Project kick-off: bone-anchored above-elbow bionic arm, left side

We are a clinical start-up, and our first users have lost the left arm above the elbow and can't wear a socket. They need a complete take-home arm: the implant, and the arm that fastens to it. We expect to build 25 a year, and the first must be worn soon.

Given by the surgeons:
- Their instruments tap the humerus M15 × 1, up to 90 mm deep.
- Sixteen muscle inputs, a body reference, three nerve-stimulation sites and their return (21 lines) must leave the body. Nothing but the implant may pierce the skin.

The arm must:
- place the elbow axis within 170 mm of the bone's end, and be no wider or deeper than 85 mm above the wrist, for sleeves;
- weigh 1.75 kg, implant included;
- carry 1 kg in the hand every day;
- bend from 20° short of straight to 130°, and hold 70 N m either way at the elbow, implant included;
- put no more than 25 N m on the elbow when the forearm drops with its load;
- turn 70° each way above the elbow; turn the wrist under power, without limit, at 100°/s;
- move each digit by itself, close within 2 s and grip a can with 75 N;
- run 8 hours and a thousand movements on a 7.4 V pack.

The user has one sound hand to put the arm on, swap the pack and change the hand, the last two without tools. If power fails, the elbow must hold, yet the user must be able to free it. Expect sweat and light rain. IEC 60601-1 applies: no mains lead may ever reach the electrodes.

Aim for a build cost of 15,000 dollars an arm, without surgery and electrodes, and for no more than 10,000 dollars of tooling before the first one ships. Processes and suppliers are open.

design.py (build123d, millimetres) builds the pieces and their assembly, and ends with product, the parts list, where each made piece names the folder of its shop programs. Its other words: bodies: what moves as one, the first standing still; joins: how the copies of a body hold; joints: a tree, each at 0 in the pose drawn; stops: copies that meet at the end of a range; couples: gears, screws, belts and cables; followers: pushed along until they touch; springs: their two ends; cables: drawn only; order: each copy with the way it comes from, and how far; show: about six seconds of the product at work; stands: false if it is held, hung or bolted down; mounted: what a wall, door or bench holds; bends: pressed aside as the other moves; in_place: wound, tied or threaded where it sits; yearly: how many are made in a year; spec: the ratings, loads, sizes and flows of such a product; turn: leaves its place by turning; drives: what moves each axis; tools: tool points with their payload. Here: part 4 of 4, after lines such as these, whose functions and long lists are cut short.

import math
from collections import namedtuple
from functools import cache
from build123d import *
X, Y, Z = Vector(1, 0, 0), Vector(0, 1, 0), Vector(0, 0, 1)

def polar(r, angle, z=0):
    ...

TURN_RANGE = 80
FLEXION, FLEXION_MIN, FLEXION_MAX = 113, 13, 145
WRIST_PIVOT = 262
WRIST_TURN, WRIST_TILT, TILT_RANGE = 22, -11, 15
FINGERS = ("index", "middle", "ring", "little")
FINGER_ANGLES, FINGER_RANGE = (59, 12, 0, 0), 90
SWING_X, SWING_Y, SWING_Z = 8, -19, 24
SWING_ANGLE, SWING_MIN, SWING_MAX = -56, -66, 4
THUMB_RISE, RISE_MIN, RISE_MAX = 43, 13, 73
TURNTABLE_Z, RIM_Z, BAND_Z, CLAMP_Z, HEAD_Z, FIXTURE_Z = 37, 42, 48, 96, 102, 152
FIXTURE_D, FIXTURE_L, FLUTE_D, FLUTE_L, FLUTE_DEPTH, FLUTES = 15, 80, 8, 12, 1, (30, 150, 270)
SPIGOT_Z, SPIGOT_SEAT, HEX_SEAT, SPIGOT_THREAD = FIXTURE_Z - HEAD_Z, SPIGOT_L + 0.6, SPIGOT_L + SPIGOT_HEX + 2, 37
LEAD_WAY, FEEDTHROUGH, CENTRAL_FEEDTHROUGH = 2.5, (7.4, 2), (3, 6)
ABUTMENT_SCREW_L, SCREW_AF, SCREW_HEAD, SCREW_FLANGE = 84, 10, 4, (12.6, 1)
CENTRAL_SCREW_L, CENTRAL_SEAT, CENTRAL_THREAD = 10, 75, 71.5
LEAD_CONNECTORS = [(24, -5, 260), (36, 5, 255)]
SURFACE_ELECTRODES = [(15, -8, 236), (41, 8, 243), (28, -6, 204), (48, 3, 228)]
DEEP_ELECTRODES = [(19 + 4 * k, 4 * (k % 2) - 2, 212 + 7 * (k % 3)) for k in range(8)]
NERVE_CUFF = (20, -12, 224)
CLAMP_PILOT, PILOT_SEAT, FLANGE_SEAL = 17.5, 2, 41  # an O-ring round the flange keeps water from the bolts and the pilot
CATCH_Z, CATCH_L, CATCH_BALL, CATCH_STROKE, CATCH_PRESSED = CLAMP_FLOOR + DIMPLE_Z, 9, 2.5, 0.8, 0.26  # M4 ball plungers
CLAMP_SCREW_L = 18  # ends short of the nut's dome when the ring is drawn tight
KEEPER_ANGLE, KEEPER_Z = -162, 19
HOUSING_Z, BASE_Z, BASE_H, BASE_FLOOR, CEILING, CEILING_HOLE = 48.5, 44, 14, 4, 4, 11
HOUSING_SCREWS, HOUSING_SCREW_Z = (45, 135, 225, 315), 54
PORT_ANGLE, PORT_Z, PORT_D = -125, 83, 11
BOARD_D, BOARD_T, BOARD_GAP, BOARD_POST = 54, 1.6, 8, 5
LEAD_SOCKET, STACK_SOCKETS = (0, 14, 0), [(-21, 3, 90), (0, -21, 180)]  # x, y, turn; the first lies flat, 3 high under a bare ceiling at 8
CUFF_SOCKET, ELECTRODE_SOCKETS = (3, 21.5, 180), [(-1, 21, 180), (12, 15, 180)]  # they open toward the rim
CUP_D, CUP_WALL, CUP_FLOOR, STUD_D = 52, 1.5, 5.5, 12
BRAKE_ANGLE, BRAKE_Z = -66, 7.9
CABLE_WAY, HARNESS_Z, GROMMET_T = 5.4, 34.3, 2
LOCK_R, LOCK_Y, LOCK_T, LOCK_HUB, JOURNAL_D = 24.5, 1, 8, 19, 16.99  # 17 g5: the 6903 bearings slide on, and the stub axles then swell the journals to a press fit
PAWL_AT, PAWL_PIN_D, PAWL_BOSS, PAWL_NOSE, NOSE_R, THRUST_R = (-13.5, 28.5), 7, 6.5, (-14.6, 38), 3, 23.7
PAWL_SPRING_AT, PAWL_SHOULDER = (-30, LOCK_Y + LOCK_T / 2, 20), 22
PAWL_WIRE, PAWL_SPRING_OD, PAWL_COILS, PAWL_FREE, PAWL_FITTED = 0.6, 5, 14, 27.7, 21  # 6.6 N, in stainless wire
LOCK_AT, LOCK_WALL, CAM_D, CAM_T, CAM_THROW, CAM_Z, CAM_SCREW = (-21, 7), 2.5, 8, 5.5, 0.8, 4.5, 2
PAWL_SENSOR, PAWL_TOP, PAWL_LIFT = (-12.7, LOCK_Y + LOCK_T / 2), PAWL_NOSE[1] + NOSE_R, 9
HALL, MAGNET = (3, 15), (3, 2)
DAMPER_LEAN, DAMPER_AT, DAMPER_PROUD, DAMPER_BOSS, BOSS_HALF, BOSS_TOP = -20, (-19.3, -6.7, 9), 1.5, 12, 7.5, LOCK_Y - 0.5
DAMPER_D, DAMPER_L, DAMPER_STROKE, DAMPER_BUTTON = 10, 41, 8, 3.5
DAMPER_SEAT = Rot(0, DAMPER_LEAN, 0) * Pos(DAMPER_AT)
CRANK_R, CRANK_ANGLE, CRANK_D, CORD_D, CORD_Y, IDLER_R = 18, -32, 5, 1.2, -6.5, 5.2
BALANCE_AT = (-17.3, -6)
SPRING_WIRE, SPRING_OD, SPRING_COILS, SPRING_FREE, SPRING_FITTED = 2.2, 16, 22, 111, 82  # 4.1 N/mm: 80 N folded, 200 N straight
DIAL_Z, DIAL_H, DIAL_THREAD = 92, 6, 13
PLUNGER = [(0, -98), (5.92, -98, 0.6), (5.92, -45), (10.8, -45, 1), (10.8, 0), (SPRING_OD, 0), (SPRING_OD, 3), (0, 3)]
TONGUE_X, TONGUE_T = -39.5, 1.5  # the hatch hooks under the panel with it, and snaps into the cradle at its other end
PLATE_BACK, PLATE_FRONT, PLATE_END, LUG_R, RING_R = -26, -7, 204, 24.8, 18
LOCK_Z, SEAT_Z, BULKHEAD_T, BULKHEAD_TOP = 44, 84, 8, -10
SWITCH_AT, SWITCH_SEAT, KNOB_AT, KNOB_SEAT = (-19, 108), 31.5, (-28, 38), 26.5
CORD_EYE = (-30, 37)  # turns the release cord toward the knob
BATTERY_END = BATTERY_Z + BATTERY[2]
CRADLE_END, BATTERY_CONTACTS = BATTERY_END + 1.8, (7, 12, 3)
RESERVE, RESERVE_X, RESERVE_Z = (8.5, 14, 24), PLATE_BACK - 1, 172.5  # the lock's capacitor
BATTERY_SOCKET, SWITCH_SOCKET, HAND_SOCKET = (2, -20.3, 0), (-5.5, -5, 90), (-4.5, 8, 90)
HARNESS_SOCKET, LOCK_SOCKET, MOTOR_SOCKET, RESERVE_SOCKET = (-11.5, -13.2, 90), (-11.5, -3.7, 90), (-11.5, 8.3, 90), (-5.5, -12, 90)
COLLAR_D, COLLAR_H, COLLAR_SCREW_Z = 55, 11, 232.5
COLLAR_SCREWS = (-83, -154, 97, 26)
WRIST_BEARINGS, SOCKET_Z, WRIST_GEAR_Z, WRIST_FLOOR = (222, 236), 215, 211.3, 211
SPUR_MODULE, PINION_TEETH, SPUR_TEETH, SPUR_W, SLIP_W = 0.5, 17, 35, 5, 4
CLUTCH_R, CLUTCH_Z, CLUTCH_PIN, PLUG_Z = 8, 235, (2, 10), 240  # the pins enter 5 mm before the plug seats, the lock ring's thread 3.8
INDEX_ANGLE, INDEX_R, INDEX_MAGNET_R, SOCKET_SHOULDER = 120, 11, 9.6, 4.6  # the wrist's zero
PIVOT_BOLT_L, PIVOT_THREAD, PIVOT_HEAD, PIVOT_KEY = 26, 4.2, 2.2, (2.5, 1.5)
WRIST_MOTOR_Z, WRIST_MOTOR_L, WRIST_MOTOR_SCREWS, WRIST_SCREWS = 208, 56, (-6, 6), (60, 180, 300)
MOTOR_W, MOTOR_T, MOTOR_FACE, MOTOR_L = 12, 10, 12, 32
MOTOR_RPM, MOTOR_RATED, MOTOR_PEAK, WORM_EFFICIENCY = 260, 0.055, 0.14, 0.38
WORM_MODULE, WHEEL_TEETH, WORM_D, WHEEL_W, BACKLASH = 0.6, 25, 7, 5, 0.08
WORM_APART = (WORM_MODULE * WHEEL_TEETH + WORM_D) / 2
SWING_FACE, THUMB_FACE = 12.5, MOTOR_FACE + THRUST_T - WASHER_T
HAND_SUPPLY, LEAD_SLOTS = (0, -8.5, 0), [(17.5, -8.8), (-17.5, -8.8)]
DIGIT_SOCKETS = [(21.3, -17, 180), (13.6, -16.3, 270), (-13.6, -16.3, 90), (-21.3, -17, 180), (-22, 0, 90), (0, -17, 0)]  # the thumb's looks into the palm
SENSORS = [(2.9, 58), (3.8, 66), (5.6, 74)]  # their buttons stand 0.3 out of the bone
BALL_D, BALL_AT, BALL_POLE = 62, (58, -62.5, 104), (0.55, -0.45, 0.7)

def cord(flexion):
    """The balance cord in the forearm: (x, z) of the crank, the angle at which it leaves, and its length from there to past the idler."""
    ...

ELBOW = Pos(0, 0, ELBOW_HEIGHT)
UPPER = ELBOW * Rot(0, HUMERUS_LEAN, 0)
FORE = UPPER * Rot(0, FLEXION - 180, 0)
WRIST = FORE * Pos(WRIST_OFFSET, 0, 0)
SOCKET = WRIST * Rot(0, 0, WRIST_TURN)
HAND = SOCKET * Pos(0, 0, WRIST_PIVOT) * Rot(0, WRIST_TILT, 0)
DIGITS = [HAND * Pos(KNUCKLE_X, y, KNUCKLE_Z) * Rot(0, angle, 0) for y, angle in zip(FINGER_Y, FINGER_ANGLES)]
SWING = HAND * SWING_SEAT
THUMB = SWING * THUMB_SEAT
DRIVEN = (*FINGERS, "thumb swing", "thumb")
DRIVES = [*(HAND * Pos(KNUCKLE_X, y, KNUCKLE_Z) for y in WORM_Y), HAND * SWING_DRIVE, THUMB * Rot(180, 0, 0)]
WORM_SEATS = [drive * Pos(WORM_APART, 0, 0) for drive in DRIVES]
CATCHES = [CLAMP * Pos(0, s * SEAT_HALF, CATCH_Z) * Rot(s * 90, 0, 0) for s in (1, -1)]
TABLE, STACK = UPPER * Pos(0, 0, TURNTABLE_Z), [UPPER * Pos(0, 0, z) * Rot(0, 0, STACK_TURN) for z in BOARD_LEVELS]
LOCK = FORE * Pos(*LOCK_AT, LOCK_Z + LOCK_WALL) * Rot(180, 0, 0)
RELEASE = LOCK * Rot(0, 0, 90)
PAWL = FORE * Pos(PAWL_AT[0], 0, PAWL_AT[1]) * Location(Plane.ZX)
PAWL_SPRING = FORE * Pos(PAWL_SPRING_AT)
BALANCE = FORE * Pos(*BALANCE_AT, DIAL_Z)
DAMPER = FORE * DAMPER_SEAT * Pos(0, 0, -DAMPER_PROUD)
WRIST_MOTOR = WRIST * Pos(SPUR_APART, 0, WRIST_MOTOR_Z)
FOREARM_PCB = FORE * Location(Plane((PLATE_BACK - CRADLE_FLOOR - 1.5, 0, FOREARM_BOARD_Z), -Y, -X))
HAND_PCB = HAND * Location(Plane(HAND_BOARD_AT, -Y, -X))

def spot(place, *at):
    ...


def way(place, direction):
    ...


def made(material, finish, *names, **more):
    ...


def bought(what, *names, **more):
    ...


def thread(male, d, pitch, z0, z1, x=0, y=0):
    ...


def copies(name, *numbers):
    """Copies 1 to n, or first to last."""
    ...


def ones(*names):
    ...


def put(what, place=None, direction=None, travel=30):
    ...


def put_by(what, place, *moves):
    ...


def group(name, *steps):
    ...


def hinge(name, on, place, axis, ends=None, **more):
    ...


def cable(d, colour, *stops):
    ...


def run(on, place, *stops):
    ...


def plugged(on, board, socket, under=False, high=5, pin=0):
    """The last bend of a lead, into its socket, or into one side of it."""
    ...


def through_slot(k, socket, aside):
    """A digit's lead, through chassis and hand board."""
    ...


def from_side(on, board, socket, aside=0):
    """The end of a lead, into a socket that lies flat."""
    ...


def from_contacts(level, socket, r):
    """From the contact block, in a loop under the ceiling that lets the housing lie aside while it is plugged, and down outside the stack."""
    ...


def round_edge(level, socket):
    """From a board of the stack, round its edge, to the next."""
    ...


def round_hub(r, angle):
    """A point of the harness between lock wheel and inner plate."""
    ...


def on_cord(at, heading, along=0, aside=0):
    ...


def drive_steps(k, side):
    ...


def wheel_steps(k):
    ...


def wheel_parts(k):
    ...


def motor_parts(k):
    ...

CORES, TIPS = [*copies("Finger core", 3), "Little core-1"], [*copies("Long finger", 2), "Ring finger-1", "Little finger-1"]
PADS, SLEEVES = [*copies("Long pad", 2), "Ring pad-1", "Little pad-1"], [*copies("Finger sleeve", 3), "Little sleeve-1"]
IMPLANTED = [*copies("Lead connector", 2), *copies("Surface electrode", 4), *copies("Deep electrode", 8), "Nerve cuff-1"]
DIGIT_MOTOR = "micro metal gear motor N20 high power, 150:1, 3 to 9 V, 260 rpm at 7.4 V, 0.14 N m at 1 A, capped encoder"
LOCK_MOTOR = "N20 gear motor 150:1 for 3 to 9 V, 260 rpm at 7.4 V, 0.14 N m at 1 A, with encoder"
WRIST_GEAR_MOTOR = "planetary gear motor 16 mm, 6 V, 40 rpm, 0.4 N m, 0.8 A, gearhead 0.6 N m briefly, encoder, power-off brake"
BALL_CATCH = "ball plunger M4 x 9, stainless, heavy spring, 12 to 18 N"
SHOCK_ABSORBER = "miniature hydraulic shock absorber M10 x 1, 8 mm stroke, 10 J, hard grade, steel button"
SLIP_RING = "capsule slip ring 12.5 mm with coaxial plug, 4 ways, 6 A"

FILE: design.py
BLACK, SLATE, WHITE, ANODISED = "#18181a paint", "#3b3e46 plastic", "#f2f0ea rubber", "#1c1c1e anodised aluminium"
SPRING_SEAT, SPRING_HEAD = DIAL_H, DIAL_H + SPRING_FITTED
ELBOW_ENDS = [FLEXION_MIN - FLEXION, FLEXION_MAX - FLEXION]
CORD_RATE = (cord(FLEXION_MIN)[2] - cord(FLEXION)[2]) / (FLEXION - FLEXION_MIN)  # the mean of the crank's changing rate
CRANK_AT, CORD_HEADING, _ = cord(FLEXION)

product = {
    "name": "Bone-anchored above-elbow bionic arm, left",
    "yearly": 25,
    "pieces": {
        # The four pieces of the implant are Ti-6Al-4V; the bar is ordered in its surgical ELI quality, to ASTM F136
        **made("titanium grade 5", "titanium", "Fixture", threads=[thread(False, 6, 1, HEX_SEAT, SPIGOT_THREAD), thread(False, 6, 1, CENTRAL_THREAD, 63),
                                                                   thread(True, FIXTURE_D, 1, 0, FIXTURE_L)]),
        **made("titanium grade 5", "titanium", "Abutment"),
        **made("titanium grade 5", "titanium", "Abutment screw", threads=[thread(True, 6, 1, ABUTMENT_SCREW_L - 13, ABUTMENT_SCREW_L)]),
        **made("titanium grade 5", "titanium", "Central screw", threads=[thread(True, 6, 1, 2, CENTRAL_SCREW_L)]),
        **made("aluminium 7075-T6", "#d4d5d7 anodised aluminium", "Clamp body", "Clamp ring"),  # aged on to T73 against cracking in sweat
        **made("aluminium 7075-T6", "aluminium", "Controller base", "Elbow frame", "Inner plate", "Lock bulkhead",
               "Plunger", "Wrist plate", "Wrist plug", "Hand chassis", "Finger core", "Little core", "Swing bracket", "Thumb frame"),
        **made("aluminium 7075-T6", "aluminium", "Outer plate", threads=[{"male": False, "d": DAMPER_D, "pitch": 1, "from": spot(DAMPER_SEAT), "to": spot(DAMPER_SEAT, 0, 0, DAMPER_BOSS)}]),
        **made("aluminium 7075-T6", "aluminium", "Spring bulkhead", threads=[thread(False, 10, 1, BULKHEAD_T, 0, *BALANCE_AT)]),
        **made("aluminium 6061-T6", ANODISED, "Controller housing", "Turntable", "Wrist housing"),
        **made("aluminium 7075-T6", ANODISED, "Wrist socket", threads=[thread(True, 32, 0.75, 36.5, 39)]),
        **made("aluminium 6061-T6", "#c9972c anodised aluminium", "Lock ring", threads=[thread(False, 32, 0.75, 0.2, 4)]),
        **made("acetal (POM)", "#18181a plastic", "Side cap", threads=[thread(True, 6, 1, -4, -14)]),
        **made("acetal (POM)", "#222224 plastic", "Wrist collar", "Release knob"),
        **made("acetal (POM)", "white plastic", "Friction ring", "Idler"),
        **made("acetal (POM)", "white plastic", "Balance dial", threads=[thread(True, 10, 1, -2, -DIAL_THREAD)]),
        **made("stainless steel 303", "stainless steel", "Turntable stud", threads=[thread(True, STUD_D, 1, 11, 21)]),
        **made("stainless steel 303", "stainless steel", "Clamp jaw"),
        **made("stainless steel 304", "stainless steel", "Finger strap", "Swing strap", "Hatch tongue"),
        **made("stainless steel 17-4PH", "stainless steel", "Elbow axle", "Lock wheel", "Lock pawl", "Pawl pin", "Crank pin"),  # aged to H1025, 1000 MPa
        **made("alloy steel 42CrMo4", "blackened steel", "Knuckle shaft", "Wrist pinion", "Wrist gear"),
        **made("case-hardening steel 16MnCr5", "steel", "Worm"),
        **made("alloy steel 42CrMo4", "nickel", "Wrist pivot screw", threads=[thread(True, 4, 0.7, PIVOT_THREAD - PIVOT_BOLT_L, -PIVOT_BOLT_L)]),
        **made("phosphor bronze", "bronze", "Worm wheel", "Wheel hub", "Pinion bridge", "Stud washer", "Release cam"),
        **made("spring steel", "steel", "Balance spring"),
        **made("spring steel 1.4310", "stainless steel", "Pawl spring"),
        **made("PA12", BLACK, "Elbow shell", "Forearm shell", "Forearm panel", "Battery hatch"),
        **made("PA12", "#29292b plastic", "Controller band", "Battery cradle"),
        **made("PA12", SLATE, "Back shell", "Palm shell", "Long finger", "Ring finger", "Little finger"),
        **made("PA12", "white plastic", "Thumb bone"),
        **made("silicone", WHITE, "Long pad", "Ring pad", "Little pad", "Finger sleeve", "Little sleeve", "Knuckle cover", "Thumb cover", "Thumb bellows"),
        **made("silicone", "#4a4e54 rubber", "Port plug"),
        **made("rubber NBR", "black rubber", "Stop buffer", "Harness grommet"),
        **made("foam", "black rubber", "Battery pad"),
        **made("FR4", "green", "Control board", "Processor board", "Stimulator board", "Forearm board", "Hand board"),
        **bought(DIGIT_MOTOR, "Digit motor", material="steel", finish="zinc steel", grams=10.5),
        **bought(DIGIT_MOTOR, "Digit motor shaft", material="steel", finish="steel", grams=1.5),
        **bought(LOCK_MOTOR, "Lock motor", material="steel", finish="zinc steel", grams=8.5, threads=[thread(False, 1.6, 0.35, 0, -1.5, 0, y) for y in (-4.5, 4.5)]),
        **bought(LOCK_MOTOR, "Lock motor shaft", material="steel", finish="steel", grams=1.5),
        **bought(WRIST_GEAR_MOTOR, "Wrist motor", material="steel", finish="zinc steel", grams=58, threads=[thread(False, 2, 0.4, 0, -4, 0, y) for y in WRIST_MOTOR_SCREWS]),
        **bought(WRIST_GEAR_MOTOR, "Wrist motor shaft", material="steel", finish="steel", grams=1.6),
        **bought(SLIP_RING, "Slip ring stator", "Slip ring rotor", material="PBT-GF30", finish="black plastic", grams=3),  # three 2 A rings a way
        **bought("coaxial bush 10.9 mm, 4 ways, 6 A", "Coaxial bush", material="PBT-GF30", finish="black plastic", grams=2),
        **bought("potted spring-pin contact block 15 mm, keyed, 21 gilded pins at 1.27 mm", "Contact block", material="PBT-GF30", finish="gold", grams=1.7),
        **bought(BALL_CATCH, "Catch body", material="stainless steel", finish="stainless steel", grams=0.6, threads=[thread(True, 4, 0.7, 0, -CATCH_L)]),
        **bought(BALL_CATCH, "Catch ball", material="stainless steel", finish="stainless steel", grams=0.06),
        **bought(SHOCK_ABSORBER, "Damper body", material="steel", finish="blackened steel", grams=16, threads=[thread(True, DAMPER_D, 1, 0, DAMPER_L - 4)]),
        **bought(SHOCK_ABSORBER, "Damper rod", material="steel", finish="steel", grams=2.5),
        **bought("hermetic feedthrough 7.4 mm, ceramic in a titanium ferrule with a flat, 21 pads", "Feedthrough", material="titanium grade 2", finish="white", grams=0.35),
        **bought("hermetic feedthrough 3 mm, ceramic in a titanium ferrule, 21 wires", "Central feedthrough", material="titanium grade 2", finish="white", grams=0.17),
        **bought("implantable in-line plug 2.4 mm, 21 rings", "Lead plug", material="PEEK", finish="titanium", grams=0.4),
        **bought("implantable in-line socket 4.6 mm, 21 ways", "Lead socket", material="PEEK", finish="white", grams=0.7),
        **bought("implantable lead connector", "Lead connector", material="titanium", finish="titanium", grams=0.6),
        **bought("epimysial electrode, platinum-iridium", "Surface electrode", material="platinum", finish="titanium", grams=0.1),
        **bought("intramuscular electrode, platinum-iridium", "Deep electrode", material="platinum", finish="titanium", grams=0.04),
        **bought("spiral nerve cuff electrode, 3 sites", "Nerve cuff", material="silicone", finish=WHITE, grams=0.1),
        **bought("exchangeable lithium-ion battery pack 2S, 7.4 V, 1100 mAh, 10 A, with protection and thermistor", "Battery", material="lithium cell", finish="blue plastic", grams=55),
        **bought("supercapacitor module 0.33 F, 9 V, 0.5 ohm, balanced, with lead and plug", "Lock reserve", material="aluminium", finish="blue plastic", grams=4),
        **bought("latching push switch 10 mm, 30 V, 0.1 A", "Power switch", material="PA6", finish="black plastic", grams=2, threads=[thread(True, 10, 0.75, -1, -6)]),
        **bought("spring battery contacts, 3 poles, 4 mm pitch, 7 A", "Battery contacts", material="PBT-GF30", finish="black plastic", grams=0.6),
        **bought("panel nut M10 x 0.75", "Panel nut", material="brass", finish="brass", grams=0.8, threads=[thread(False, 10, 0.75, 0, 2)]),
        **bought("linear Hall sensor in a 3 x 15 sleeve, 3.3 V", "Hall sensor", material="PBT-GF30", finish="black plastic", grams=0.25),
        **bought("button force sensor 6 mm, 45 N", "Force sensor", material="PET", finish="black plastic", grams=0.1),
        **bought("foam stress ball 62 mm", "Ball", material="foam", finish="#0a66d6 plastic", grams=18, prop=True),
        **bought("bronze thrust washer 3 x 6 x 0.5", "Thrust washer", material="bronze", finish="bronze", grams=0.1),
        **bought("hardened dowel pin ISO 8734, 5 x 10", "Turn stop pin", material="bearing steel 100Cr6", finish="steel", grams=1.5),
        **bought("hardened stainless dowel pin ISO 8734, 6 x 20", "Striker pin", material="stainless steel", finish="stainless steel", grams=4.4),
        **bought("hardened stainless dowel pin DIN 7979 D, 6 x 36", "Elbow stop pin", material="stainless steel", finish="stainless steel", grams=7.4),
        **bought("bronze spacer sleeve 4 x 8 x 2.5", "Swing spacer", material="bronze", finish="bronze", grams=0.8),
        **bought("conical spring washer 25 x 12.2 x 1.5, free height 2.05", "Disc spring", material="spring steel", finish="blackened steel", grams=4.4),
        **bought("conical spring washer DIN 6796, 4.3 x 9 x 1, free height 1.3", "Pivot spring", material="spring steel", finish="blackened steel", grams=0.4),
        **bought("sintered bronze friction washer 4.1 x 9 x 0.5", "Friction washer", material="bronze", finish="bronze", grams=0.2),
        **bought("ball thrust bearing F3-6M, 3 x 6 x 2.8", "Thrust bearing", material="bearing steel 100Cr6", finish="steel", grams=0.3),
        **bought("tolerance ring 9.4 x 10.4 x 5, waved spring steel, slips at 2.2 N m", "Tolerance ring", material="spring steel", finish="stainless steel", grams=0.25),
        **bought("tolerance ring 9.4 x 10.4 x 4, waved spring steel, slips at 1.1 N m", "Wrist tolerance ring", material="spring steel", finish="stainless steel", grams=0.15),
        **bought("external circlip DIN 471, 25 x 1.2", "Wrist circlip", material="spring steel", finish="blackened steel", grams=1.9, flexible=True),
        **{f"{name} standoff": {"bought": f"hexagon standoff M2 x {h}, male and female", "material": "brass", "finish": "brass", "grams": 0.1 * h,
                                "threads": [thread(True, 2, 0.4, 0, -4), thread(False, 2, 0.4, h, h - 3.5)]} for name, h in (("Short", BOARD_POST), ("Long", BOARD_GAP))},
        **bought("countersunk cross-recess screw ISO 7046 M3 x 10", "Collar screw", material="stainless steel", finish="stainless steel", grams=0.6,
                 threads=[thread(True, 3, 0.5, -1.3, -10)]),
        **bought("BEARING 6903", "Elbow bearing inner", "Elbow bearing outer", finish="stainless steel"),
        **bought("BEARING 6805", "Wrist bearing inner", "Wrist bearing outer"),
        **bought("ORING 6x1", "Implant seal"), **bought("ORING 9x1", "Spigot seal"), **bought("ORING 7.5x1", "Contact seal"), **bought("ISO4026 M2.5x8", "Contact screw"),
        **bought("ORING 13x1", "Block seal"), **bought(f"ORING {FLANGE_SEAL}x1", "Flange seal"),
        **bought(f"ISO4017 M5x{CLAMP_SCREW_L}", "Clamp screw", finish="stainless steel"), **bought("ISO7089 M5", "Clamp washer", finish="blackened steel"),
        **bought("DIN1587 M5", "Clamp nut", finish="stainless steel"), **bought("ISO4762 M2x10", "Keeper screw", finish="stainless steel"),
        **bought("ISO4762 M1.6x4", "Lock motor screw"),
        **bought("ISO10642 M3x8", "Housing screw", "Cradle screw", "Plate screw"), **bought("ISO10642 M4x12", "Frame bolt", "Clamp bolt"), **bought("ISO10642 M2x6", "Wrist motor screw"),
        **bought("ISO7045 M2x4", "Stack screw"), **bought("ISO7045 M2x6", "Strap screw", "Palm screw", "Hatch screw", "Bridge screw"),
        **bought("ISO7045 M2x10", "Side screw", finish="blackened steel"),
        **bought("ISO7380 M3x8", "Shell screw", finish="blackened steel"), **bought("ISO7380 M3x6", "Wrist screw"),
        **bought("ISO4026 M3x8", "Friction screw"), **bought("ISO4026 M2x3", "Cam screw"), **bought("ISO4026 M2x2", "Worm screw"),
        **bought("TAPPING 2.2x6.5", "Board screw"), **bought("TAPPING 2.2x13", "Back screw"), **bought("TAPPING 2.2x16", "Heel screw"),
        **bought("ISO4035 M12x1", "Stud nut"), **bought("MAGNET 3x2", "Magnet"), **bought("DIN6799 3.2", "Knuckle clip"),
        **{name: {"bought": f"ISO2338 {size}"} for name, size in (
            ("Clutch pin", "2x10"), ("Worm pin", "3x10"), ("Wheel dowel", "1.5x10"), ("Finger pin", "2x16"),
            ("Swing pin", "4x26"), ("Thumb pin", "4x18"), ("Bone pin", "2x24"))},
    },
    "bodies": {
        "upper arm": ["Fixture-1"],
        **{f"catch {k}": [f"Catch ball-{k}"] for k in (1, 2)},
        "arm rotation": [*ones("Turntable", "Turntable stud", "Friction ring", "Turn stop pin", "Friction screw", "Stud washer", "Disc spring", "Stud nut", "Elbow frame",
                               "Elbow shell", "Lock wheel", "Crank pin", "Striker pin", "Elbow stop pin"),
                         *copies("Elbow axle", 2), *copies("Frame bolt", 4), *copies("Harness grommet", 2), *copies("Side cap", 2), *copies("Elbow bearing inner", 2)],
        "forearm": [*ones("Inner plate", "Outer plate", "Pawl spring", "Pawl pin", "Idler", "Lock bulkhead", "Spring bulkhead", "Lock motor", "Release knob",
                          "Balance dial", "Balance spring", "Battery cradle", "Battery", "Battery pad", "Forearm board", "Power switch", "Panel nut", "Battery contacts", "Forearm shell",
                          "Forearm panel", "Battery hatch", "Hatch tongue", "Wrist collar", "Wrist plate", "Wrist housing", "Wrist motor", "Slip ring stator",
                          "Damper body", "Lock reserve", "Pinion bridge"), *copies("Bridge screw", 2),
                    *copies("Elbow bearing outer", 2), *copies("Stop buffer", 2), *copies("Plate screw", 12), *copies("Lock motor screw", 2), *copies("Cradle screw", 2),
                    *copies("Board screw", 2), *copies("Shell screw", 3), *copies("Hatch screw", 2), *copies("Collar screw", 4), *copies("Wrist screw", 3),
                    *copies("Wrist motor screw", 2), *copies("Wrist bearing outer", 2), *copies("Hall sensor", 2)],
        "lock release": ones("Lock motor shaft", "Release cam", "Cam screw"),
        "pawl": ones("Lock pawl", "Magnet"),
        "plunger": ["Plunger-1"],
        "damper": ["Damper rod-1"],
        "wrist pinion": ones("Wrist motor shaft", "Wrist pinion"),
        "wrist": [*ones("Wrist socket", "Wrist gear", "Wrist tolerance ring", "Wrist circlip", "Slip ring rotor", "Lock ring", "Wrist plug", "Coaxial bush"),
                  *copies("Wrist bearing inner", 2), *copies("Clutch pin", 2), "Magnet-2"],
        "hand": [*ones("Hand chassis", "Wrist pivot screw", "Pivot spring", "Knuckle shaft", "Finger strap", "Swing strap", "Swing pin", "Swing spacer", "Thumb bellows", "Knuckle cover",
                       "Hand board", "Back shell", "Palm shell", "Heel screw", "Palm screw"), *copies("Friction washer", 2),
                 *copies("Knuckle clip", 2), *copies("Strap screw", 4), *copies("Back screw", 2), *copies("Side screw", 2), *(c for k in range(5) for c in motor_parts(k))],
        **{name: [CORES[k], TIPS[k], PADS[k], SLEEVES[k], f"Finger pin-{k + 1}", f"Finger pin-{k + 5}", *wheel_parts(k)] for k, name in enumerate(FINGERS)},
        "thumb swing": ["Swing bracket-1", *wheel_parts(4), *wheel_parts(5)],
        "thumb": [*ones("Thumb frame", "Thumb pin", "Thumb bone", "Bone pin", "Thumb cover"), *copies("Force sensor", 3), *motor_parts(5)],
        **{f"{name} worm": [f"Worm-{k}", f"Digit motor shaft-{k}", f"Worm screw-{k}"] for k, name in enumerate(DRIVEN, 1)},
        "ball": ["Ball-1"],
    },
    "joins": [
        ["Feedthrough-1", "Abutment screw-1", "weld"], ["Central feedthrough-1", "Central screw-1", "weld"], ["Abutment-1", "Fixture-1", "press"],
        ["Lead plug-1", "Abutment screw-1", "glue"], ["Lead socket-1", "Central screw-1", "glue"],
        ["Clamp ring-1", "Clamp body-1", "clamp"], ["Clamp ring-1", "Clamp jaw-1", "clamp"], ["Clamp body-1", "Abutment-1", "clamp"],
        ["Controller band-1", "Controller housing-1", "snap"], ["Port plug-1", "Controller housing-1", "press"],
        ["Turntable stud-1", "Turntable-1", "press"], ["Turn stop pin-1", "Turntable-1", "press"], ["Elbow stop pin-1", "Elbow frame-1", "press"],
        *([c, "Lock wheel-1", "press"] for c in ones("Crank pin", "Striker pin")), ["Pawl pin-1", "Inner plate-1", "press"],
        *([c, "Elbow frame-1", "glue"] for c in copies("Harness grommet", 2)),
        *([c, piece, "press"] for c in copies("Elbow axle", 2) for piece in ones("Elbow frame", "Lock wheel")),
        ["Magnet-1", "Lock pawl-1", "glue"], ["Hall sensor-1", "Lock bulkhead-1", "glue"], ["Magnet-2", "Wrist socket-1", "glue"], ["Hall sensor-2", "Wrist plate-1", "glue"],
        ["Elbow bearing outer-1", "Outer plate-1", "press"], ["Elbow bearing outer-2", "Inner plate-1", "press"],
        *([c, "Lock wheel-1", "press"] for c in copies("Elbow bearing inner", 2)), *([c, "Outer plate-1", "glue"] for c in copies("Stop buffer", 2)),
        *([c, "Battery cradle-1", "glue"] for c in ones("Battery pad", "Battery contacts", "Lock reserve")), ["Battery hatch-1", "Battery cradle-1", "snap"],
        *(["Wrist tolerance ring-1", c, "press"] for c in ones("Wrist socket", "Wrist gear")), ["Wrist pinion-1", "Wrist motor shaft-1", "glue"],  # retaining compound on the flat
        ["Slip ring rotor-1", "Wrist socket-1", "glue"], ["Slip ring stator-1", "Wrist plate-1", "glue"], ["Coaxial bush-1", "Wrist plug-1", "glue"],
        *([c, "Wrist socket-1", "press"] for c in (*copies("Wrist bearing inner", 2), *copies("Clutch pin", 2))),
        *([c, "Wrist housing-1", "press"] for c in copies("Wrist bearing outer", 2)),
        *([c, "Hand chassis-1", "press"] for c in (*copies("Worm pin", 5), "Swing pin-1")),
        *([c, "Thumb frame-1", "press"] for c in ("Worm pin-6", "Thumb pin-1", "Bone pin-1")),
        *([pin, piece, "press"] for k, lever in enumerate((*CORES, "Swing bracket-1", "Swing bracket-1")) for pin in wheel_parts(k)[1:3] for piece in (wheel_parts(k)[0], lever)),
        *([f"Tolerance ring-{k}", f"{piece}-{k}", "press"] for k in range(1, 7) for piece in ("Wheel hub", "Worm wheel")),
        *([f"Finger pin-{k + n}", CORES[k], "press"] for k in range(4) for n in (1, 5)),
        *([pad, tip, "overmould"] for pad, tip in zip(PADS, TIPS)), *([sleeve, tip, "press"] for sleeve, tip in zip(SLEEVES, TIPS)),
        *([c, "Thumb bone-1", "glue"] for c in copies("Force sensor", 3)),
        # Sleeves and thumb cover are stretched on, the bellows' foot is bonded as well, and the knuckle cover's bead lies in both shells
        ["Thumb cover-1", "Thumb bone-1", "press"], ["Thumb bellows-1", "Palm shell-1", "press"], ["Knuckle cover-1", "Palm shell-1", "snap"],
    ],
    "joints": [
        *(hinge(f"catch {k}", "upper arm", place, -Z, [-CATCH_PRESSED, CATCH_STROKE - CATCH_PRESSED], type="slide") for k, place in enumerate(CATCHES, 1)),
        hinge("arm rotation", "upper arm", UPPER * Pos(0, 0, BASE_Z), Z, [-TURN_RANGE, TURN_RANGE], holds_by=["Friction ring-1", "Controller base-1"]),
        hinge("elbow", "arm rotation", ELBOW, Y, ELBOW_ENDS, moves="forearm", holds_by=["Lock pawl-1", "Lock wheel-1"], after={"lock release": 180}),
        hinge("lock release", "forearm", LOCK, Z, [0, 180]),
        hinge("pawl", "forearm", PAWL * Pos(0, 0, LOCK_Y + LOCK_T / 2), Z, [0, PAWL_LIFT]),
        hinge("plunger", "forearm", BALANCE, Z, [CORD_RATE * a for a in ELBOW_ENDS], type="slide"),
        hinge("damper", "forearm", DAMPER, Z, [0, DAMPER_STROKE], type="slide"),
        hinge("wrist", "forearm", WRIST * Pos(0, 0, COLLAR_SCREW_Z), Z),
        hinge("wrist pinion", "forearm", WRIST_MOTOR, Z),
        hinge("wrist flexion", "wrist", HAND, Y, [-TILT_RANGE - WRIST_TILT, TILT_RANGE - WRIST_TILT], moves="hand", holds_by=["Hand chassis-1", "Wrist plug-1"]),
        *(hinge(name, "hand", DRIVES[k], Y, [-FINGER_ANGLES[k], FINGER_RANGE - FINGER_ANGLES[k]]) for k, name in enumerate(FINGERS)),
        hinge("thumb swing", "hand", DRIVES[4], -Y, [SWING_MIN - SWING_ANGLE, SWING_MAX - SWING_ANGLE]),
        hinge("thumb", "thumb swing", DRIVES[5], Y, [RISE_MIN - THUMB_RISE, RISE_MAX - THUMB_RISE]),
        *(hinge(f"{name} worm", "thumb" if name == "thumb" else "hand", place, Z) for name, place in zip(DRIVEN, WORM_SEATS)),
        hinge("ball", "hand", HAND * Pos(BALL_AT), Vector(0, -0.5, 1), [0, 70], type="slide", loose=True),
    ],
    "stops": [
        *({"joint": "arm rotation", "at": a, "between": ["Turn stop pin-1", "Controller base-1"]} for a in (-TURN_RANGE, TURN_RANGE)),
        *({"joint": "elbow", "at": a, "between": ["Elbow stop pin-1", f"Stop buffer-{k}"]} for k, a in enumerate(ELBOW_ENDS, 1)),
        *({"joint": "wrist flexion", "at": s * TILT_RANGE - WRIST_TILT, "between": ["Hand chassis-1", "Wrist plug-1"]} for s in (-1, 1)),
        *({"joint": name, "at": -angle, "between": [core, "Hand chassis-1"]} for name, angle, core in zip(FINGERS, FINGER_ANGLES, CORES)),
        {"joint": "thumb swing", "at": SWING_MIN - SWING_ANGLE, "between": ["Swing bracket-1", "Hand chassis-1"]},
        {"joint": "thumb", "at": RISE_MAX - THUMB_RISE, "between": ["Thumb frame-1", "Swing bracket-1"]},
    ],
    "couples": [
        {"follows": "plunger", "drive": "elbow", "ratio": CORD_RATE, "cable": True},
        {"follows": "wrist pinion", "drive": "wrist", "ratio": -SPUR_TEETH / PINION_TEETH, "between": ["Wrist pinion-1", "Wrist gear-1"]},
        *({"follows": f"{name} worm", "drive": name, "ratio": WHEEL_TEETH * (1 if name in FINGERS else -1), "between": [f"Worm-{k}", f"Worm wheel-{k}"]}
          for k, name in enumerate(DRIVEN, 1)),
    ],
    "followers": [{"joint": "pawl", "between": ["Lock pawl-1", "Release cam-1"], "toward": -1}, {"joint": "damper", "between": ["Damper rod-1", "Striker pin-1"], "toward": -1},
                  *({"joint": f"catch {k}", "between": [f"Catch ball-{k}", "Abutment-1"], "toward": -1} for k in (1, 2))],
    "drives": [
        {"joint": "lock release", "by": ["Lock motor-1", "Lock motor shaft-1"], "rated": MOTOR_RATED, "peak": MOTOR_PEAK, "speed": 6 * MOTOR_RPM},
        {"joint": "wrist", "by": ["Wrist motor-1", "Wrist motor shaft-1"], "rated": 0.74, "peak": 0.9, "speed": 115, "brake": True},
        *({"joint": name, "by": [f"Digit motor-{k}", f"Digit motor shaft-{k}"], "rated": MOTOR_RATED * WHEEL_TEETH * WORM_EFFICIENCY,
           "peak": MOTOR_PEAK * WHEEL_TEETH * WORM_EFFICIENCY, "speed": 6 * MOTOR_RPM / WHEEL_TEETH} for k, name in enumerate(DRIVEN, 1)),
    ],
    "tools": [{"on": "Hand chassis-1", "at": spot(HAND, 35, -8, 80), "payload_kg": 1}],
    "springs": [{"copy": "Balance spring-1", "from": ["forearm", spot(BALANCE, 0, 0, SPRING_SEAT)], "to": ["plunger", spot(BALANCE, 0, 0, SPRING_HEAD)]},
                {"copy": "Pawl spring-1", "from": ["pawl", spot(PAWL_SPRING)], "to": ["forearm", spot(PAWL_SPRING, 0, 0, PAWL_FITTED)]}],
    "bends": [*(["Thumb bellows-1", c] for c in (*ones("Thumb cover", "Thumb frame", "Thumb bone", "Thumb pin", "Swing bracket"), *wheel_parts(5))),
              *(["Thumb cover-1", c] for c in ones("Digit motor", "Hand chassis"))],
    # Supply: the 7.4 V pack feeds everything through a 6 A fuse and two MOSFETs back to back on the forearm board, which also block a reversed pack.
    #   The power switch works their gates, and so stops all drives. The pack is charged off the arm, so that no mains lead can reach the electrodes.
    #   7.4 V, 6 A at most: battery contacts, forearm board, wrist lead, slip ring, hand lead, hand board.
    #   7.4 V, 0.2 A at most, each behind a 0.5 A fuse of its own on the forearm board: the elbow harness to the control board, and the wrist's brake.
    #   The forearm board's controller and driver lie behind a diode, with the lock's reserve. Without the supply two MOSFETs cut off the wrist's bridge, its brake falls,
    #   and the controller closes the lock, which the knob can still lift. It frees the lock only once the reserve is charged.
    #   3.3 V, 0.15 A at most: a regulator on each board; encoders and Hall sensors get it only while the drivers are awake. 5 V, 10 mA: the amplifiers.
    #   18 V, 3 mA: the stimulator, from a step-up converter on its board.
    #   At rest the stack draws 63 mA, forearm and hand 13 mA each: with 120 mAh for a thousand moves, a pack lasts 11 hours.
    # Digit motors and their encoders: three DRV8848, 1 A limit, and the hand board's controller; a six-core lead each. They home on their stops.
    # Thumb sensors: the hand board's analogue inputs, beside the thumb motor's lead.
    # Wrist and lock motors, their encoders and the Hall sensors of wrist zero and pawl: DRV8848 and controller of the forearm board, whose MOSFET lifts the wrist's brake.
    # Electrodes, 17 lines: implant leads, feedthroughs, contact block, processor board. Nerve cuff, 4 lines: stimulator board. A CAN bus runs beside the supply.
    "cables": [
        *(cable(0.6, "white rubber", *run("upper arm", UPPER, (LEAD_CONNECTORS[k % 2], -Z), (at, -Z)))
          for k, at in enumerate((*SURFACE_ELECTRODES, *DEEP_ELECTRODES, (NERVE_CUFF[0] + 1.9, *NERVE_CUFF[1:])))),
        *(cable(1, "white rubber", *run("upper arm", UPPER, ((0, 0.1 * y, FIXTURE_Z + CENTRAL_SEAT + 4), Z), ((1, 0.3 * y, 264), Z), ((x / 2, y, z + 23), X), ((x, y, z + 14), -Z)))
          for x, y, z in LEAD_CONNECTORS),
        # The plug on the abutment screw turns in the central screw's socket, so that neither lead is twisted.
        *(cable(1.5, "white rubber", *run("upper arm", UPPER, (Z * start, Z), (Z * end, Z)))
          for start, end in ((HEAD_Z - SCREW_HEAD + FEEDTHROUGH[1], HEAD_Z + ABUTMENT_SCREW_L - 6), (FIXTURE_Z + CENTRAL_SEAT - 6, FIXTURE_Z + CENTRAL_SEAT - 2))),
        *(cable(1, "grey rubber", *from_contacts(*lead)) for lead in ((1, ELECTRODE_SOCKETS[0], 18), (0, CUFF_SOCKET, 19.2), (1, ELECTRODE_SOCKETS[1], 20.4))),
        *(cable(1, "grey rubber", *round_edge(1 - k, socket)) for k, socket in enumerate(STACK_SOCKETS)),

        cable(2, "black rubber", *run("upper arm", STACK[2], ((*LEAD_SOCKET[:2], BOARD_T + 1.8), -Y), ((0, 6, BOARD_T + 1.8), -Y), ((0, 0, -3), -Z)),
              *run("arm rotation", UPPER, ((0, 0, 41), -Z), ((0, 7, HARNESS_Z), Y), ((0, 19, HARNESS_Z), Y), ((0, 25.4, 28), -Z), ((0, 19, 21.5), -Y), ((0, 14, 21.5), -Y)),
              *run("forearm", FORE, *(round_hub(r, a) for r, a in ((18, 100), (15, 150), (14, 200), (17, 250), (23, 290))),  # a loose turn, which takes up the elbow's swing
                   ((-20.8, 11.3, 22), Z), ((-19.3, 11.3, 32), (0.5, 0, 1)), ((-13.5, 12.3, 38), (1, 0.4, 1)), ((-8.7, 16.5, 48), Z), ((-8.7, 16.5, 92), Z), ((-11, 14, 120), Z)),
              *plugged("forearm", FOREARM_PCB, HARNESS_SOCKET, True)),
        *(cable(d, colour, *run("forearm", FORE, ((-33.8, -4 * s, BATTERY_END + BATTERY_CONTACTS[2] + 0.8), Z)), *from_side("forearm", FOREARM_PCB, BATTERY_SOCKET, pin)[1:])
          for d, s, pin, colour in ((1.6, -1, -4, "black rubber"), (1.6, 0, 2, "red rubber"), (0.8, 1, 6, "white rubber"))),
        *(cable(0.8, colour, *run("forearm", FORE * Pos(RESERVE_X - RESERVE[0] / 2, RESERVE[1] / 2, RESERVE_Z), ((0, 0, 13 + s), Y), ((6, 5, 9 + s), (1, 0, -1)),
                                  ((13, 5 + s / 2, -4), -Z), ((13, 4 + s / 2, -30), -Z)),
                *plugged("forearm", FOREARM_PCB, RESERVE_SOCKET, True, 7, s / 7.5)) for s, colour in ((-1, "red rubber"), (1, "black rubber"))),
        *(cable(0.8, colour, *run("forearm", FORE * Pos(SWITCH_AT[0] + s / 2, 0, SWITCH_AT[1]), ((1.5, SWITCH_SEAT - 6, 0), -Y), ((1.5, 15, 0), -Y), ((0, 6, 7), Z)),
                *plugged("forearm", FOREARM_PCB, SWITCH_SOCKET, True, pin=-s / 7.5)) for s, colour in ((1, "red rubber"), (-1, "black rubber"))),
        *(cable(d, "grey rubber", *run("forearm", FORE, start, ((-8.8, y, 83), Z), ((-8.8, y, 93), Z), ((-9, y, 128), Z)), *plugged("forearm", FOREARM_PCB, LOCK_SOCKET, True))
          for d, y, start in ((1.4, 11, ((LOCK_AT[0] + MOTOR_T / 2, LOCK_AT[1], LOCK_Z + LOCK_WALL + 26.5), X)), (0.8, 9, ((*PAWL_SENSOR, PAWL_TOP + 1 + HALL[1]), Z)))),
        cable(2, "grey rubber", *run("forearm", WRIST_MOTOR, (Z * -WRIST_MOTOR_L, -Z), ((-6, 6, -WRIST_MOTOR_L - 7), (-1, 0.8, 0))), *plugged("forearm", FOREARM_PCB, MOTOR_SOCKET, True, 9)),
        cable(0.8, "grey rubber", *run("forearm", WRIST, *((polar(INDEX_R, INDEX_ANGLE, z), -Z) for z in (PLATE_END, 196))), *plugged("forearm", FOREARM_PCB, MOTOR_SOCKET, True, 7, 0.8)),
        cable(2.5, "black rubber", *run("forearm", WRIST, ((0, 0, WRIST_BEARINGS[0] - 1), -Z), ((0, 0, PLATE_END), -Z), ((-4, 8, 180), -Z)),
              *plugged("forearm", FOREARM_PCB, HAND_SOCKET, True, 7)),
        cable(0.8, "white rubber", *run("pawl", FORE, ((PAWL_SPRING_AT[0], LOCK_Y + LOCK_T - 1, 16), Y)),
              *run("forearm", FORE, ((CORD_EYE[0], 10.8, 22), Z), ((CORD_EYE[0], 11, CORD_EYE[1] - 3), Z), ((CORD_EYE[0], 14, CORD_EYE[1]), Y),
                   ((KNOB_AT[0], 23.5, KNOB_AT[1]), Y), ((KNOB_AT[0], KNOB_SEAT + 8, KNOB_AT[1]), Y))),
        cable(2.5, "black rubber", *run("wrist", SOCKET, ((-3, 0, PLUG_Z + 9), Z), ((-3.6, 0, WRIST_PIVOT), Z), ((-3.7, 0, WRIST_PIVOT + 5), Z)),
              *run("hand", HAND, ((-11.5, 0, 14.5), (-0.7, 0, 1)), ((-13.5, 0, 22), Z), ((-13, -4, 36), Z)),
              *from_side("hand", HAND_PCB, HAND_SUPPLY)),
        *(cable(1.4, "grey rubber", ("hand", WORM_SEATS[k], (0, 0, -MOTOR_FACE - MOTOR_L), -Z), *through_slot(k // 2, DIGIT_SOCKETS[k], aside))
          for k, aside in enumerate((3, -3, 3.5, -3.5))),
        cable(1.4, "grey rubber", *run("hand", HAND, ((SWING_X - WORM_APART, SWING_Y + SWING_FACE + MOTOR_L - 4, SWING_Z + 5), Z), ((2, 22, 42), (0.4, 0, 1))), *through_slot(1, DIGIT_SOCKETS[4], 0)),
        *(cable(d, "grey rubber", *run("thumb", THUMB, *start, ((0.3, y, 35), -Z), ((0, y, 20), -Z), ((-8, y, 13), (-1, 0, -0.3))),
                *run("hand", HAND, ((7, -20, 50 + y), Y), ((11, -9, 54 + y), (1, 1, 0)), ((15 + y, -5, 48), -Z)),  # a bight in the palm, which takes up the thumb's travel
                *plugged("hand", HAND_PCB, DIGIT_SOCKETS[5], True, 14))
          for d, y, start in ((1.4, -0.7, [((5.4, -0.7, THUMB_FACE + MOTOR_L - 5.5), -X)]),
                              *((0.5, y, [((x - 0.3, 0, z - 3.3), X), ((x + 3, y, z - 6), -Z), ((5.5, y, 49), (-0.3, 0, -1))]) for y, (x, z) in zip((0.3, 0.8, 1.3), SENSORS)))),
        cable(CORD_D, "#c9b37a plastic", *run("arm rotation", FORE, on_cord(CRANK_AT, CORD_HEADING, 2)),  # braided Vectran, 1.5 kN, with a spliced eye
              *run("forearm", FORE, *(on_cord(PAWL_AT, a, aside=-IDLER_R) for a in (CORD_HEADING, CORD_HEADING / 2, 0))),
              *run("plunger", BALANCE, ((0, 0, SPRING_HEAD + PLUNGER[0][1]), Z))),
    ],
    "order": [
        put("Fixture"), put(IMPLANTED, UPPER, Y, 20), put("Implant seal-2", UPPER, Z),
        group("central screw", put("Central screw"), put("Central feedthrough", UPPER, Z), put("Lead socket", UPPER, -Z)), put("@central screw", UPPER, Z, 50),
        group("abutment", put("Abutment"), put("Spigot seal", UPPER, Z, 12)), put("@abutment", UPPER, -Z), put("Implant seal-1", UPPER, -Z),
        group("abutment screw", put("Abutment screw"), put("Feedthrough", UPPER, -Z), put("Lead plug", UPPER, Z)), put("@abutment screw", UPPER, -Z, 115),
        group("arm",
              put("Elbow frame"), put("Elbow shell", UPPER, -Z, 70),
              group("forearm",
                    put("Inner plate"), put(["Elbow bearing outer-2", "Elbow bearing inner-2"], FORE, -Y), put("Pawl pin", FORE, -Y),
                    group("lock wheel", put("Lock wheel"), put(ones("Crank pin", "Striker pin"), FORE, -Y)), put("@lock wheel", FORE, -Y, 55),
                    group("pawl", put("Lock pawl"), put("Magnet-1", FORE, Z, 5)), put("@pawl", FORE, -Y, 40), put("Idler", FORE, -Y),
                    group("lock motor", put("Lock bulkhead"), put(ones("Lock motor", "Lock motor shaft"), LOCK, -Z), put(copies("Lock motor screw", 2), LOCK, Z, 10),
                          put("Release cam", LOCK, Z, 10), put("Cam screw", RELEASE, Y, 6), put("Hall sensor-1", LOCK, -Z)),
                    put("@lock motor", FORE, -X),
                    group("balance", put("Spring bulkhead"), put("Balance dial", FORE, Z), put("Balance spring", FORE, Z), put("Plunger", FORE, Z, 105)),
                    put("@balance", FORE, -Y),
                    group("wrist",
                          put("Wrist housing"), put(["Wrist bearing outer-2", "Wrist bearing inner-2"], FORE, Z),
                          group("socket", put("Wrist socket"), put(copies("Clutch pin", 2), FORE, Z), put("Magnet-2", FORE, -Z, 10),
                                put(ones("Slip ring rotor", "Slip ring stator"), FORE, Z, 50)),
                          put("@socket", FORE, Z, 45), put(["Wrist bearing outer-1", "Wrist bearing inner-1"], FORE, -Z), put("Wrist circlip", FORE, -Z),
                          put("Wrist tolerance ring", FORE, -Z), put("Wrist gear", FORE, -Z),
                          group("wrist motor", put("Wrist plate"), put(ones("Wrist motor", "Wrist motor shaft"), FORE, -Z), put(copies("Wrist motor screw", 2), FORE, Z),
                                put("Wrist pinion", FORE, Z), put("Pinion bridge", FORE, Z), put(copies("Bridge screw", 2), FORE, Z), put("Hall sensor-2", FORE, Z)),
                          put("@wrist motor", FORE, -Z), *(put(f"Wrist screw-{k}", FORE, polar(1, a), 10) for k, a in enumerate(WRIST_SCREWS, 1))),
                    put("@wrist", FORE, -Y), put(copies("Plate screw", 6), FORE, Y, 12),
                    group("outer plate", put("Outer plate"), put(["Elbow bearing outer-1", "Elbow bearing inner-1"], FORE, Y), put(copies("Stop buffer", 2), FORE, Y, 12),
                          put(ones("Damper body", "Damper rod"), DAMPER, Z)),
                    put("@outer plate", FORE, -Y), put(copies("Plate screw", 7, 12), FORE, -Y, 12),
                    group("cradle", put("Battery cradle"), put(ones("Battery contacts", "Lock reserve"), FORE, -X, 10), put("Pawl spring", FORE, -Z, 10)), put_by("@cradle", FORE, (0, 0, 3), (-20, 0, 0)),
                    *(put(name, FORE, -X, 15) for name in (copies("Cradle screw", 2), "Battery pad", "Forearm board", copies("Board screw", 2))),
                    group("panel", put("Forearm panel"), put("Power switch", FORE, Y, 15), put("Panel nut", FORE, -Y, 10)),
                    put_by("@panel", FORE, (0, 0, -26), (-70, 0, 0)), put(copies("Shell screw", 2, 3), FORE, Y, 20), put("Release knob", FORE, Y, 15),
                    # The forearm's leads are plugged from the open front.
                    put_by("Forearm shell", FORE, (0, 0, 68), (7, 0, 11), (60, 0, 0)), put("Shell screw-1", FORE, Y, 15), put("Wrist collar", FORE, Z, 35),
                    *(put(f"Collar screw-{k}", FORE, polar(1, a), 14) for k, a in enumerate(COLLAR_SCREWS, 1)),
                    put("Battery", FORE, -X), group("hatch", put("Hatch tongue"), put("Battery hatch", FORE, -X, 10), put(copies("Hatch screw", 2), FORE, -X, 10)),
                    put_by("@hatch", FORE, (-0.1, 0, 0), (0, 0, 5), (-25, 0, 0)) | {"turn": {"at": spot(FORE, TONGUE_X, 0, 12), "axis": way(FORE, -Y), "angle": 3}}),
              put("@forearm", UPPER, Vector(-1, 0, -0.7), 80), put("Elbow axle-1", UPPER, -Y), put("Elbow axle-2", UPPER, Y), put("Elbow stop pin", UPPER, -Y, 45),
              put("Side cap-1", UPPER, -Y, 20), put("Side cap-2", UPPER, Y, 20),
              # The harness is threaded up through frame, stud and boards as they go on.
              put(copies("Harness grommet", 2), UPPER, Z, 10),
              group("turntable", put("Turntable"), put("Turntable stud", UPPER, -Z), put("Turn stop pin", UPPER, Z)),
              put("@turntable", UPPER, Z), put(copies("Frame bolt", 4), UPPER, Z),
              *(put(name, UPPER, Z) for name in ("Friction ring", "Controller base", "Stud washer", "Disc spring", "Stud nut", copies("Short standoff", 3), "Stimulator board",
                                                 copies("Long standoff", 3), "Processor board", copies("Long standoff", 4, 6), "Control board", copies("Stack screw", 3))),
              put("Friction screw", UPPER, polar(1, BRAKE_ANGLE), 12),
              group("housing", put("Clamp body"), *(put([f"Catch body-{k}", f"Catch ball-{k}"], place, -Z, 15) for k, place in enumerate(CATCHES, 1)),
                    group("contacts", put("Contact block"), put("Block seal", UPPER, -Z, 10), put("Contact seal", UPPER, Z, 10)), put("@contacts", UPPER, -Z),
                    put("Contact screw", UPPER, -X, 15), put("Flange seal", UPPER, -Z, 10), put("Controller housing", UPPER, -Z), put(copies("Clamp bolt", 4), UPPER, -Z, 60)),
              put("@housing", UPPER, Z, 50), *(put(f"Housing screw-{k}", UPPER, polar(1, a), 12) for k, a in enumerate(HOUSING_SCREWS, 1)),
              put("Controller band", UPPER, Z, 75), put("Port plug", UPPER, polar(1, PORT_ANGLE), 10), put("Clamp jaw", UPPER, X, 15), put("Clamp ring", UPPER, Z),
              put("Keeper screw", UPPER, polar(1, KEEPER_ANGLE), 14), put("Clamp screw", UPPER, Y), put("Clamp washer", UPPER, -Y), put("Clamp nut", UPPER, -Y),
              group("hand",
                    put("Hand chassis"), *(step for k in range(5) for step in drive_steps(k, 1 if k < 4 else -1)),
                    put(ones("Finger strap", "Swing strap"), HAND, X), put(copies("Strap screw", 4), HAND, X),
                    *(step for k, name in enumerate(FINGERS) for step in (group(f"{name} core", put(CORES[k]), *wheel_steps(k)), put(f"@{name} core", HAND, -X, 60))),
                    put("Knuckle shaft", HAND, -Y, 75), put(copies("Knuckle clip", 2), HAND, -X, 10),
                    group("coupling", put("Wrist plug"), put("Coaxial bush", SOCKET, -Z), put("Lock ring", SOCKET, Z)),
                    put("@coupling", SOCKET, -Z), put(copies("Friction washer", 2), HAND, X, 20), put("Pivot spring", HAND, -Y), put("Wrist pivot screw", HAND, -Y),
                    put("Hand board", HAND, -X), put("Back shell", HAND, -X), put([*copies("Back screw", 2), "Heel screw-1"], HAND, X),
                    put("Palm shell", HAND, X, 45), put("Side screw-1", HAND, -Y, 15), put("Side screw-2", HAND, Y, 15), put("Palm screw", HAND, X),
                    put("Knuckle cover", HAND, Z, 80),
                    *(step for k, name in enumerate(FINGERS) for step in (
                        group(f"{name} finger", put(TIPS[k]), {"put": [PADS[k]], "in_place": "poured"}, put(SLEEVES[k], DIGITS[k], -Z)),
                        put(f"@{name} finger", DIGITS[k], Z, 45), put([f"Finger pin-{k + 1}", f"Finger pin-{k + 5}"], HAND, Y, 18))),
                    group("swing", put("Swing bracket"), *wheel_steps(4), *wheel_steps(5)),
                    put("Swing spacer", HAND, Vector(1, -0.5, 0)), put_by("@swing", HAND, (4, -1, 0), (30, -26, 0)), put("Swing pin", HAND, -Z, 40),
                    group("thumb", put("Thumb frame"), *drive_steps(5, 1)), put_by("@thumb", THUMB, (3, 0, 0), (0, 0, 30)), put("Thumb pin", THUMB, Y, 20),
                    group("thumb bone", put("Thumb bone"), put(copies("Force sensor", 3), THUMB, -X, 10)), put("@thumb bone", THUMB, Z), put("Bone pin", THUMB, -Y),
                    # The thumb's lead is plugged through the opening in the palm.
                    put_by("Thumb bellows", SWING, (6, 1, 0), (85, 0, 60)),
                    put("Thumb cover", THUMB, Z, 100)),
              put("@hand", SOCKET, Z)),
        put("@arm", UPPER, -Z), put("Ball", HAND, Vector(0, -0.5, 1), 70),
    ],
    "show": [
        *(step for move in ({"elbow": -30, "arm rotation": 25, "wrist": 70, "little": 65}, {"elbow": 30, "arm rotation": 0, "wrist": 0, "little": 0, "ring": 65},
                            {"elbow": 0, "ring": 0, "middle": 50})
          for step in ({"move": {"lock release": 180}, "seconds": 0.15}, {"move": move, "seconds": 1.1}, {"move": {"lock release": 0}, "seconds": 0.15})),
        {"move": {"middle": 0, "index": -50, "thumb": -15, "ball": 70}, "seconds": 0.9},
        {"move": {"thumb swing": 45, "thumb": 0, "wrist flexion": 15}, "seconds": 0.8},
        {"move": {"index": 0, "middle": 45}, "seconds": 0.9},
    ],
    "stands": False,
    "mounted": ["Fixture-1"],
    "spec": {"grams": 1750, "volts": 7.4, "loads": [{"joint": "elbow", "newton_metres": 70}]},
}
